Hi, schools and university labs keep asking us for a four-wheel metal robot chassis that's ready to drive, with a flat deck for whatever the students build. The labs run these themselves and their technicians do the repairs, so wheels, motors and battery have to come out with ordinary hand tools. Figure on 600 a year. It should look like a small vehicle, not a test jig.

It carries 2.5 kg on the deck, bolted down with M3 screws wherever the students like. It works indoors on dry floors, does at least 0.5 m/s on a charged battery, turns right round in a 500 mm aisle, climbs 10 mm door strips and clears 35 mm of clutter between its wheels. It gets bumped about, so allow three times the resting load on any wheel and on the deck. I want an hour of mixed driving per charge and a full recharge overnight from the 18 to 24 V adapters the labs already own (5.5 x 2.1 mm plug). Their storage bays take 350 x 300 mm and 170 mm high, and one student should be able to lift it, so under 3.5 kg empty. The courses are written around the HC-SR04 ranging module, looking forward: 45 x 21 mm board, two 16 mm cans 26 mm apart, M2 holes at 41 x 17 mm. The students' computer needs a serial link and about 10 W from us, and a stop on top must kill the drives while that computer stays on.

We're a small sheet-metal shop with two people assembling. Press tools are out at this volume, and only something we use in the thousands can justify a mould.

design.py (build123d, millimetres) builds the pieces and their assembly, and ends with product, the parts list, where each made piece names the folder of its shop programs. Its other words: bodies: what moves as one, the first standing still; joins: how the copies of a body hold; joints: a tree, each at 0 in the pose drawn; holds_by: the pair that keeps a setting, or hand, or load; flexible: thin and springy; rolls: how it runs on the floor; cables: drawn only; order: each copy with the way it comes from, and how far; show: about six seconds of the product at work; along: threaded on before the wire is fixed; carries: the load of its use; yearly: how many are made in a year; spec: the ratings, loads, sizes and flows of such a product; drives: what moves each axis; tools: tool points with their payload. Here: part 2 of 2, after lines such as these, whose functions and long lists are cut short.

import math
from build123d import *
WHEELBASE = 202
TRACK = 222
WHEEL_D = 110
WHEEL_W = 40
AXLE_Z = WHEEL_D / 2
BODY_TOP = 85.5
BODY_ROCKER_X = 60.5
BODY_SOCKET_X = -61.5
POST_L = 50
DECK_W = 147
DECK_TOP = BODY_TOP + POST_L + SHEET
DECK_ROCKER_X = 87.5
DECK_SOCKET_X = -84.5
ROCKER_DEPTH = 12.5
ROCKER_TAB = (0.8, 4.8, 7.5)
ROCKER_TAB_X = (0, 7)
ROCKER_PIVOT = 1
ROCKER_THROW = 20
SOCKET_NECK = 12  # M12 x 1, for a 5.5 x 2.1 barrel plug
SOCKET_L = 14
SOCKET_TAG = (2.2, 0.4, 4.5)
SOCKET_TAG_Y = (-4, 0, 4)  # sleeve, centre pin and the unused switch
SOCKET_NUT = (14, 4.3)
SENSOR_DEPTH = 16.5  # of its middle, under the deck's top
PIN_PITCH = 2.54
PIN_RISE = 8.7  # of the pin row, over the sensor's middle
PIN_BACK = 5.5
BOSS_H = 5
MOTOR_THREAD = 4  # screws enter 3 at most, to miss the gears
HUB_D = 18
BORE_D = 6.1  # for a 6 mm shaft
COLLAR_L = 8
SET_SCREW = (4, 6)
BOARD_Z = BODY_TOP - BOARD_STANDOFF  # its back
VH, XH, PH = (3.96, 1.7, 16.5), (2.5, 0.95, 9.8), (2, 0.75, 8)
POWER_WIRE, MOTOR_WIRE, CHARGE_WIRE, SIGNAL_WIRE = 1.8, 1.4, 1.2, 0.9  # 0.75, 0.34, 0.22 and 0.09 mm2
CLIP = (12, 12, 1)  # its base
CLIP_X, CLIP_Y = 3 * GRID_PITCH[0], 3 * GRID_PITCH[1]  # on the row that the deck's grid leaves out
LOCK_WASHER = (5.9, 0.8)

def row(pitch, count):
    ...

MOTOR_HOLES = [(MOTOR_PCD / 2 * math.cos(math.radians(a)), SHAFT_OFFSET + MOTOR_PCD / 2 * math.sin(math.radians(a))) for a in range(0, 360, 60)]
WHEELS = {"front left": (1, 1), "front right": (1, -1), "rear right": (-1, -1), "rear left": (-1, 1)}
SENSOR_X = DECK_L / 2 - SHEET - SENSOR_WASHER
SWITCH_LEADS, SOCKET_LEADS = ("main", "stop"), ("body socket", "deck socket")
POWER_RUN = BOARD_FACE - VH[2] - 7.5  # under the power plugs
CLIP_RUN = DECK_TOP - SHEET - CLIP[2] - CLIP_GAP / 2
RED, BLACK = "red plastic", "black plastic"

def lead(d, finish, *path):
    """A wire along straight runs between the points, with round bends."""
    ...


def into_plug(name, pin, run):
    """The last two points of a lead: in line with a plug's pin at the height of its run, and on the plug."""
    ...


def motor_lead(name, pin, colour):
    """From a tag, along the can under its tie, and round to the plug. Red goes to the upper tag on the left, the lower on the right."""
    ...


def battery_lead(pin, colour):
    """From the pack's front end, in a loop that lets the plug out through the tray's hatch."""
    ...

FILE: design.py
def sensor_lead(pin, colour):
    """The module hangs pins up, so its first pin, VCC, is the one at +y. The leads pass the stop switch and go through the front clip."""
    y, z, lane = row(PIN_PITCH, 4)[3 - pin], DECK_TOP - SENSOR_DEPTH + PIN_RISE, row(SIGNAL_WIRE, 4)[3 - pin]
    over, plug = into_plug("sensor", pin, BOARD_Z + XH[2] + 12)
    return lead(SIGNAL_WIRE, colour, (SENSOR_X - PIN_BACK - 0.3, y, z), (104 + lane, y, z), (104 + lane, 22 + lane, z), (66 + lane / 2, 22 + lane, z),
                (CLIP_X + CLIP[0] + lane / 2, CLIP_Y + lane, CLIP_RUN), (over[0], CLIP_Y + lane, CLIP_RUN), over, plug)


def harness():
    """Each unit comes with its leads and plug on. Those of the deck plug in from above, through the body's port; the others from below."""
    leads = [battery_lead(pin, colour) for pin, colour in enumerate((RED, "white plastic", BLACK))]  # plus, thermistor, minus
    leads += [sensor_lead(pin, colour) for pin, colour in enumerate((RED, "yellow plastic", "green plastic", BLACK))]  # 5 V, trigger, echo, ground
    for pin, colour in enumerate((RED, BLACK)):
        leads += [motor_lead(name, pin, colour) for name in WHEELS]
        y, z = -ROCKER_TAB_X[pin], -ROCKER_DEPTH - ROCKER_TAB[2]
        lane = 24 + 2.5 * pin
        under, plug = into_plug("main", pin, POWER_RUN - 2 * pin)
        leads.append(lead(POWER_WIRE, RED, (BODY_ROCKER_X, y, BODY_TOP + z), (BODY_ROCKER_X, y, under[2]), (BODY_ROCKER_X, lane, under[2]), (under[0], lane, under[2]), under, plug))
        y = -ROCKER_TAB_X[1 - pin]
        over, plug = into_plug("stop", pin, DECK_TOP + z + 2)
        leads.append(lead(POWER_WIRE, RED, (DECK_ROCKER_X - ROCKER_TAB[1] / 2, y, over[2]), (over[0] + 12, y, over[2]), over, plug))
        y, z = SOCKET_TAG_Y[1 - pin], -SOCKET_L - SOCKET_TAG[2]
        under, plug = into_plug("body socket", pin, BODY_TOP + z - 6 - 2 * pin)
        leads.append(lead(CHARGE_WIRE, colour, (BODY_SOCKET_X, y, BODY_TOP + z), (BODY_SOCKET_X, y, under[2]), under, plug))
        over, plug = into_plug("deck socket", pin, BOARD_Z + PH[2] + 12)
        lane = CLIP_Y + (0.5 - pin) * CHARGE_WIRE
        leads.append(lead(CHARGE_WIRE, colour, (DECK_SOCKET_X + SOCKET_TAG[0] / 2, y, DECK_TOP + z + 1.5), (-72, y, DECK_TOP + z + 1.5),
                          (pin - CLIP_X - CLIP[0], lane, CLIP_RUN), (over[0], lane, CLIP_RUN), over, plug))
    return leads


# ---------------------------------------------------------------- product
def copies(name, last, first=1):
    return [f"{name}-{i}" for i in range(first, last + 1)]


def thread(male, d, pitch, start, end, at=(0, 0)):
    return {"male": male, "d": d, "pitch": pitch, "from": [*at, start], "to": [*at, end]}


def locked_screw(length):
    return {"bought": LOCKED_SCREW.format(length), "material": "steel", "finish": "zinc steel", "grams": 0.8, "threads": [thread(True, 3, 0.5, 0, LOCK_WASHER[1] - length)]}


def put(names, way, travel=40):
    return {"put": [names] if isinstance(names, str) else names, "from": list(way), "travel": travel}


ABOVE, BELOW, AHEAD, BEHIND = (0, 0, 1), (0, 0, -1), (1, 0, 0), (-1, 0, 0)
GEAR_MOTOR = "side-shaft gear motor 37 mm, brushed, 12 V, spur gearbox 150:1, 120 rpm without load, 0.55 N m"
PEAK_TORQUE = 0.9
SWITCH = "snap-in rocker switch KCD1-101 with wedge rocker, on-off, 12 V 10 A"
SOCKET = "panel DC charging socket DC-022 for a 5.5 x 2.1 plug, with nut, 24 V 1 A"
LOCKED_SCREW = "pan head screw M3 x {} with captive spring washer (SEMS)"
RANGER = "ultrasonic sensor module HC-SR04, 5 V 15 mA"
NUMBERED = [(i, name, fore, side) for i, (name, (fore, side)) in enumerate(WHEELS.items(), 1)]
PLUGS = {"Battery": 1, "Power": len(SWITCH_LEADS), "Charge": len(SOCKET_LEADS), "Small": len(WHEELS), "Sensor": 1}
CONNECTORS = [(kind, i + 1) for kind, count in PLUGS.items() for i in range(count)]
PORT_HEADERS = ["Power header-2", "Charge header-2", "Sensor header-1", "Host header-1"]
INNER_HEADERS = ["Battery header-1", "Power header-1", "Charge header-1", *copies("Small header", 4)]


def panel_steps(i):
    """Grommets, rocker and socket of the body (1) or the deck (2)."""
    return [put(copies("Grommet", 4 * i, 4 * i - 3), ABOVE if i == 2 else BELOW, 50), put([f"Switch housing-{i}", f"Switch rocker-{i}"], ABOVE),
            put([f"Socket body-{i}", f"Socket contacts-{i}"], ABOVE), put(f"Socket nut-{i}", BELOW, 60)]


def motor_steps(i, side):
    return [{"group": f"motor {i}", "steps": [{"put": [f"Gear motor-{i}", f"Motor shaft-{i}"]}, put(f"Suppression capacitor-{i}", (0, -side, 0), 10),
                                              {"put": [f"Motor cable tie-{i}"], "in_place": "tied"}]},
            {"put": [f"@motor {i}"], "path": [[0, -side * (BOSS_H + 0.5), 0], [0, 0, -60]]},
            put(copies("Motor screw with lock washer", 6 * i, 6 * i - 5), (0, side, 0))]


def wheel_steps(i, side):
    return [{"group": f"wheel {i}", "steps": [{"put": [f"Hub bush-{i}"]}, put(f"Rim-{i}", (0, side, 0)), put(f"Tyre-{i}", (0, side, 0), 50)]},
            put(f"@wheel {i}", (0, side, 0), 50), put(f"Set screw, nylon lock patch-{i}", ABOVE, 70)]


product = {
    "name": "Four-wheel drive skid-steer rover, metal robot chassis",
    "yearly": 600,
    "pieces": {
        "Body": {"folder": "body", "material": "steel DC01", "finish": "#8e9bb8 paint"},
        "Deck": {"folder": "deck", "material": "steel DC01", "finish": "#303032 paint"},
        "Trim strip": {"folder": "trim_strip", "material": "acrylic", "finish": "#242426 plastic"},
        "Rim": {"folder": "rim", "material": "ABS", "finish": "white plastic"},
        "Tyre": {"folder": "tyre", "material": "rubber NR", "finish": "black rubber"},
        "Hub bush": {"folder": "hub_bush", "material": "aluminium 6061-T6", "finish": "aluminium",
                     "threads": [{"male": False, "d": SET_SCREW[0], "pitch": 0.7, "from": [0, HUB_D / 2, -COLLAR_L / 2], "to": [0, BORE_D / 2, -COLLAR_L / 2]}]},
        "Tray": {"folder": "tray", "material": "galvanised steel DX51D", "finish": "zinc steel"},
        "Battery strap": {"folder": "battery_strap", "material": "galvanised steel DX51D", "finish": "zinc steel"},
        "Battery pad": {"folder": "battery_pad", "material": "foam", "finish": "black rubber"},
        "Controller board": {"folder": "controller_board", "material": "FR4", "finish": "green plastic"},
        "Gear motor": {"bought": GEAR_MOTOR, "material": "steel", "finish": "zinc steel", "grams": 178,
                       "threads": [thread(False, 3, 0.5, 0, -MOTOR_THREAD, hole) for hole in MOTOR_HOLES]},
        "Motor shaft": {"bought": GEAR_MOTOR, "material": "steel", "finish": "steel", "grams": 10},
        "Suppression capacitor": {"bought": "ceramic suppression capacitor 100 nF 50 V, axial", "material": "ceramic", "finish": "#d8a030 plastic", "grams": 0.08},
        "Battery": {"bought": "lithium-ion battery pack 3S1P, 10.8 V 3.5 Ah, 10 A, with protection board and thermistor", "finish": "#2a5fb0 plastic", "grams": 156},
        "Switch housing": {"bought": SWITCH, "material": "pa66", "finish": "black plastic", "grams": 3},
        "Switch rocker": {"bought": SWITCH, "material": "pa66", "finish": "black plastic", "grams": 1},
        "Socket body": {"bought": SOCKET, "material": "pa6, glass-filled", "finish": "black plastic", "grams": 2, "threads": [thread(True, SOCKET_NECK, 1, 0, -SOCKET_L)]},
        "Socket contacts": {"bought": SOCKET, "material": "brass, nickel-plated", "finish": "nickel", "grams": 0.4},
        "Socket nut": {"bought": SOCKET, "material": "brass, nickel-plated", "finish": "nickel", "grams": 2, "threads": [thread(False, SOCKET_NECK, 1, 0, SOCKET_NUT[1])]},
        "Sensor board": {"bought": RANGER, "material": "FR4", "finish": "#2438a0 plastic", "grams": 3},
        "Sensor chips": {"bought": RANGER, "finish": "black plastic", "grams": 0.6},
        "Sensor pins": {"bought": RANGER, "material": "brass, nickel-plated", "finish": "nickel", "grams": 0.1},
        "Sensor crystal": {"bought": RANGER, "finish": "nickel", "grams": 0.5},
        "Sensor can": {"bought": RANGER, "material": "aluminium", "finish": "aluminium", "grams": 2},
        "Sensor mesh": {"bought": RANGER, "finish": "#3c3c3c plastic", "grams": 0.1},
        "Grommet": {"bought": "rubber grommet for a 10 mm hole, 10 x 6, 1.2 mm panel", "material": "rubber", "finish": "black rubber", "grams": 0.7, "flexible": True},
        "Post": {"bought": "hexagon standoff M3 x 50, female-female, 5.5 across flats, brass, nickel-plated", "material": "brass", "finish": "nickel", "grams": 10.4,
                 "threads": [thread(False, 3, 0.5, 0, 8), thread(False, 3, 0.5, POST_L, POST_L - 8)]},
        "Deck screw, thread lock": {"bought": "slotted cheese head screw ISO 1207 M3 x 6", "material": "steel", "finish": "zinc steel", "grams": 0.7, "threads": [thread(True, 3, 0.5, 0, -6)]},
        "Sensor screw": {"bought": "slotted cheese head screw ISO 1207 M2 x 6", "material": "steel", "finish": "zinc steel", "grams": 0.25, "threads": [thread(True, 2, 0.4, 0, -6)]},
        "Sensor washer": {"bought": "NYLON M2"},
        "Sensor nut": {"bought": "ISO10511 M2"},
        "Trim screw": {"bought": "ISO7380 M3x8", "finish": "zinc steel"},
        "Trim nut": {"bought": "ISO10511 M3"},
        "Motor screw with lock washer": locked_screw(5),
        "Post screw with lock washer": locked_screw(6),
        "Tray screw with lock washer": locked_screw(5),
        "Strap screw with lock washer": locked_screw(5),
        "Board screw, thread lock": {"bought": "ISO7045 M3x5", "finish": "zinc steel"},
        "Set screw, nylon lock patch": {"bought": "ISO4026 M4x6"},
        "Clinch standoff": {"bought": "STANDOFF M3x6"},
        "Clinch nut": {"bought": "CLINCH M3"},
        "Motor cable tie": {"bought": "cable tie 2.5 x 160, nylon, 80 N", "material": "pa66", "finish": "black plastic", "grams": 0.4, "flexible": True},
        "Cable clip": {"bought": "self-adhesive cable clip 12 x 12, nylon", "material": "pa66", "finish": "black plastic", "grams": 0.3},
        "Battery header": {"bought": "connector header JST B3P-VH, 3 pins, 10 A", "finish": "white plastic", "grams": 1.2},
        "Battery plug": {"bought": "keyed connector plug JST VHR-3N with crimp contacts, 10 A", "finish": "white plastic", "grams": 1.3},
        "Charge header": {"bought": "connector header JST B2B-PH-K, 2 pins, 2 A", "finish": "white plastic", "grams": 0.15},
        "Charge plug": {"bought": "keyed connector plug JST PHR-2 with crimp contacts, 2 A", "finish": "white plastic", "grams": 0.15},
        "Host header": {"bought": "keyed connector header JST B6B-XH-A, 6 pins, 3 A", "finish": "white plastic", "grams": 0.7},
        "Power header": {"bought": "connector header JST B2P-VH, 2 pins, 10 A", "finish": "white plastic", "grams": 0.8},
        "Power plug": {"bought": "keyed connector plug JST VHR-2N with crimp contacts, 10 A", "finish": "white plastic", "grams": 0.9},
        "Small header": {"bought": "connector header JST B2B-XH-A, 2 pins, 3 A", "finish": "white plastic", "grams": 0.3},
        "Small plug": {"bought": "keyed connector plug JST XHP-2 with crimp contacts, 3 A", "finish": "white plastic", "grams": 0.3},
        "Sensor header": {"bought": "connector header JST B4B-XH-A, 4 pins, 3 A", "finish": "white plastic", "grams": 0.5},
        "Sensor plug": {"bought": "keyed connector plug JST XHP-4 with crimp contacts, 3 A", "finish": "white plastic", "grams": 0.5},
    },
    "bodies": {
        "frame": ["Body-1"],
        **{f"{name} wheel": [f"{piece}-{i}" for piece in ("Motor shaft", "Hub bush", "Set screw, nylon lock patch", "Rim", "Tyre")] for i, name, *_ in NUMBERED},
        "main rocker": ["Switch rocker-1"],
        "stop rocker": ["Switch rocker-2"],
    },
    "joins": [
        *[[f"Rim-{i}", f"Hub bush-{i}", "overmould"] for i, *_ in NUMBERED],
        # A tyre is stretched on until its pockets snap over the beads; its bore is drawn as moulded
        *[[f"Tyre-{i}", f"Rim-{i}", "snap"] for i, *_ in NUMBERED],
        *[[f"Suppression capacitor-{i}", f"Gear motor-{i}", "solder"] for i, *_ in NUMBERED],
        *[[grommet, "Body-1", "snap"] for grommet in copies("Grommet", 4)],
        *[[grommet, "Deck-1", "snap"] for grommet in copies("Grommet", 8, 5)],
        ["Switch housing-1", "Body-1", "snap"],
        ["Switch housing-2", "Deck-1", "snap"],
        *[[clinch, "Body-1", "press"] for clinch in copies("Clinch standoff", 4)],  # flush, pressed in before the powder coat, and plugged for it
        *[[clinch, "Tray-1", "press"] for clinch in copies("Clinch nut", 6)],
        ["Battery pad-1", "Battery strap-1", "glue"],
        *[[clip, "Deck-1", "glue"] for clip in copies("Cable clip", 2)],
        *[[f"Motor cable tie-{i}", f"Gear motor-{i}", "tie"] for i, *_ in NUMBERED],  # locked by its ratchet head
        *[[header, "Controller board-1", "solder"] for header in INNER_HEADERS + PORT_HEADERS],
        # The plugs hold by their latches and sprung contacts, and come off by hand
        *[[f"{kind} plug-{i}", f"{kind} header-{i}", "press"] for kind, i in CONNECTORS],
    ],
    "joints": [
        *[{"name": name, "type": "hinge", "on": "frame", "moves": f"{name} wheel", "at": [fore * WHEELBASE / 2, side * TRACK / 2, AXLE_Z], "axis": [0, 1, 0]}
          for _, name, fore, side in NUMBERED],
        # A rocker rests only at either end, by the over-centre spring inside its switch
        *[{"name": f"{name} switch", "type": "hinge", "on": "frame", "moves": f"{name} rocker", "at": [x, 0, z + ROCKER_PIVOT], "axis": [1, 0, 0],
           "range": [0, ROCKER_THROW], "holds_by": [f"Switch rocker-{i}", f"Switch housing-{i}"]}
          for i, name, x, z in ((1, "main", BODY_ROCKER_X, BODY_TOP), (2, "stop", DECK_ROCKER_X, DECK_TOP))],
    ],
    # The peak is what the bridges' limit of 1.9 A gives through the 150:1 gearbox; the speed is 108 rpm, without load on 10.8 V.
    "drives": [{"joint": name, "by": [f"Gear motor-{i}", f"Motor shaft-{i}"], "rated": 0.55, "peak": PEAK_TORQUE, "speed": 648} for i, name, *_ in NUMBERED],
    "rolls": {"along": [1, 0, 0], "wheels": [[name, f"Tyre-{i}"] for i, name, *_ in NUMBERED]},
    "tools": [{"on": "Deck-1", "at": [0, 0, DECK_TOP], "payload_kg": 2.5}],
    "carries": [{"on": ["Deck-1"], "newtons": 25}],
    # Rails, all on the controller board:
    #   charge   18 to 24 V, 0.7 A: either socket > J4 or J5 > a blocking diode each > 1 A fuse F2 > charger U7, 12.55 V and 0.83 A, which reads the pack's thermistor
    #   battery  10.8 V, 10 A: pack > J1 > blade fuse F1; the charger feeds it behind the fuse
    #   switched 10.8 V, 9.3 A: battery rail > J2 > the body's rocker, the main switch
    #   motor    10.8 V, 7.7 A peak: switched rail > J3 > the deck's rocker, the stop, which cuts all four drives
    #   payload  10.8 V, 1.5 A: switched rail > resettable fuse F3 > J11
    #   logic    5 V, 0.1 A: switched rail > regulator U6, for the controller U5, the sensor and J11
    # Motors: front left U1 by J6, front right U2 by J7, rear right U3 by J8, rear left U4 by J9; 1.3 A rated, 1.9 A peak each.
    # U5 reads each motor's current, and stops when one stays over its rating. It reads the motor rail too: after a stop it waits for a new command.
    # Sensor: 5 V, trigger, echo and ground by J10 to U5. There are no brakes or encoders.
    # J11, in the body's port, takes the programmer, a serial radio or the payload's computer: payload rail, ground, 5 V, RX, TX and UPDI.
    "cables": harness(),
    "order": [
        {"put": ["Body-1"]},
        put(copies("Clinch standoff", 4), ABOVE),
        *panel_steps(1),
        put("Trim strip-1", AHEAD), put(copies("Trim screw", 2), AHEAD), put(copies("Trim nut", 2), BEHIND, 10),
        put("Trim strip-2", BEHIND), put(copies("Trim screw", 4, 3), BEHIND), put(copies("Trim nut", 4, 3), AHEAD, 10),
        put(copies("Post screw with lock washer", 6), BELOW, 60), put(copies("Post", 6), ABOVE),
        *[step for i, _, _, side in NUMBERED for step in motor_steps(i, side)],
        {"group": "board", "steps": [{"put": ["Controller board-1"]}, put(INNER_HEADERS, BELOW), put(PORT_HEADERS, ABOVE)]},
        put("@board", BELOW, 60), put(copies("Board screw, thread lock", 4), BELOW, 60),
        put(["Power plug-1", "Charge plug-1", *copies("Small plug", 4)], BELOW),
        {"group": "tray", "steps": [
            {"put": ["Tray-1"]},
            put(copies("Clinch nut", 2), BELOW), *[put(f"Clinch nut-{2 + i}", (0, -side, 0), 10) for i, _, _, side in NUMBERED],
            put("Battery-1", ABOVE),
            {"group": "strap", "steps": [{"put": ["Battery strap-1"]}, put("Battery pad-1", BELOW)]},
            put("@strap", ABOVE), put(copies("Strap screw with lock washer", 2), ABOVE)]},
        put("@tray", BELOW), *[put(f"Tray screw with lock washer-{i}", (0, side, 0)) for i, _, _, side in NUMBERED],
        {"group": "deck", "steps": [
            {"put": ["Deck-1"]},
            put(copies("Sensor screw", 4), AHEAD), put(copies("Sensor washer", 4), BEHIND, 10),
            put(["Sensor board-1", "Sensor chips-1", "Sensor pins-1", "Sensor crystal-1", *copies("Sensor can", 2), *copies("Sensor mesh", 2)], BEHIND),
            put(copies("Sensor nut", 4), BEHIND, 10),
            *panel_steps(2), put(copies("Cable clip", 2), BELOW)]},
        put("@deck", ABOVE), put(copies("Deck screw, thread lock", 6), ABOVE),
        {"put": ["Power plug-2", "Charge plug-2", "Sensor plug-1"], "path": [[0, 0, 15], [0, DECK_W / 2, 0]]},
        *[step for i, _, _, side in NUMBERED for step in wheel_steps(i, side)],
        put("Battery plug-1", BELOW),  # last, through the tray's hatch
    ],
    "show": [
        {"move": {"main switch": ROCKER_THROW}, "seconds": 0.4},
        {"move": {"stop switch": ROCKER_THROW}, "seconds": 0.4},
        {"move": {"roll": 350}, "seconds": 2.4},
        {"move": {"roll": 0}, "seconds": 2.4},
        {"move": {"stop switch": 0}, "seconds": 0.4},
    ],
    # The watts are its mean draw in loaded driving and turning; all four drives at their rated torque take 56.
    "spec": {"size": [WHEELBASE + WHEEL_D, TRACK + WHEEL_W, None], "grams": 2700, "volts": 10.8, "watts": 25, "run_hours": 1,
             # The drive's peak; a kerb under one wheel and a bump on the loaded deck, both at 3 g.
             "loads": [{"joint": "front left", "newton_metres": PEAK_TORQUE}, {"on": "Tyre-1", "newtons": 40, "way": [0, 0, 1]},
                       {"on": "Deck-1", "newtons": 85, "way": [1, 0, 0]}]},
}
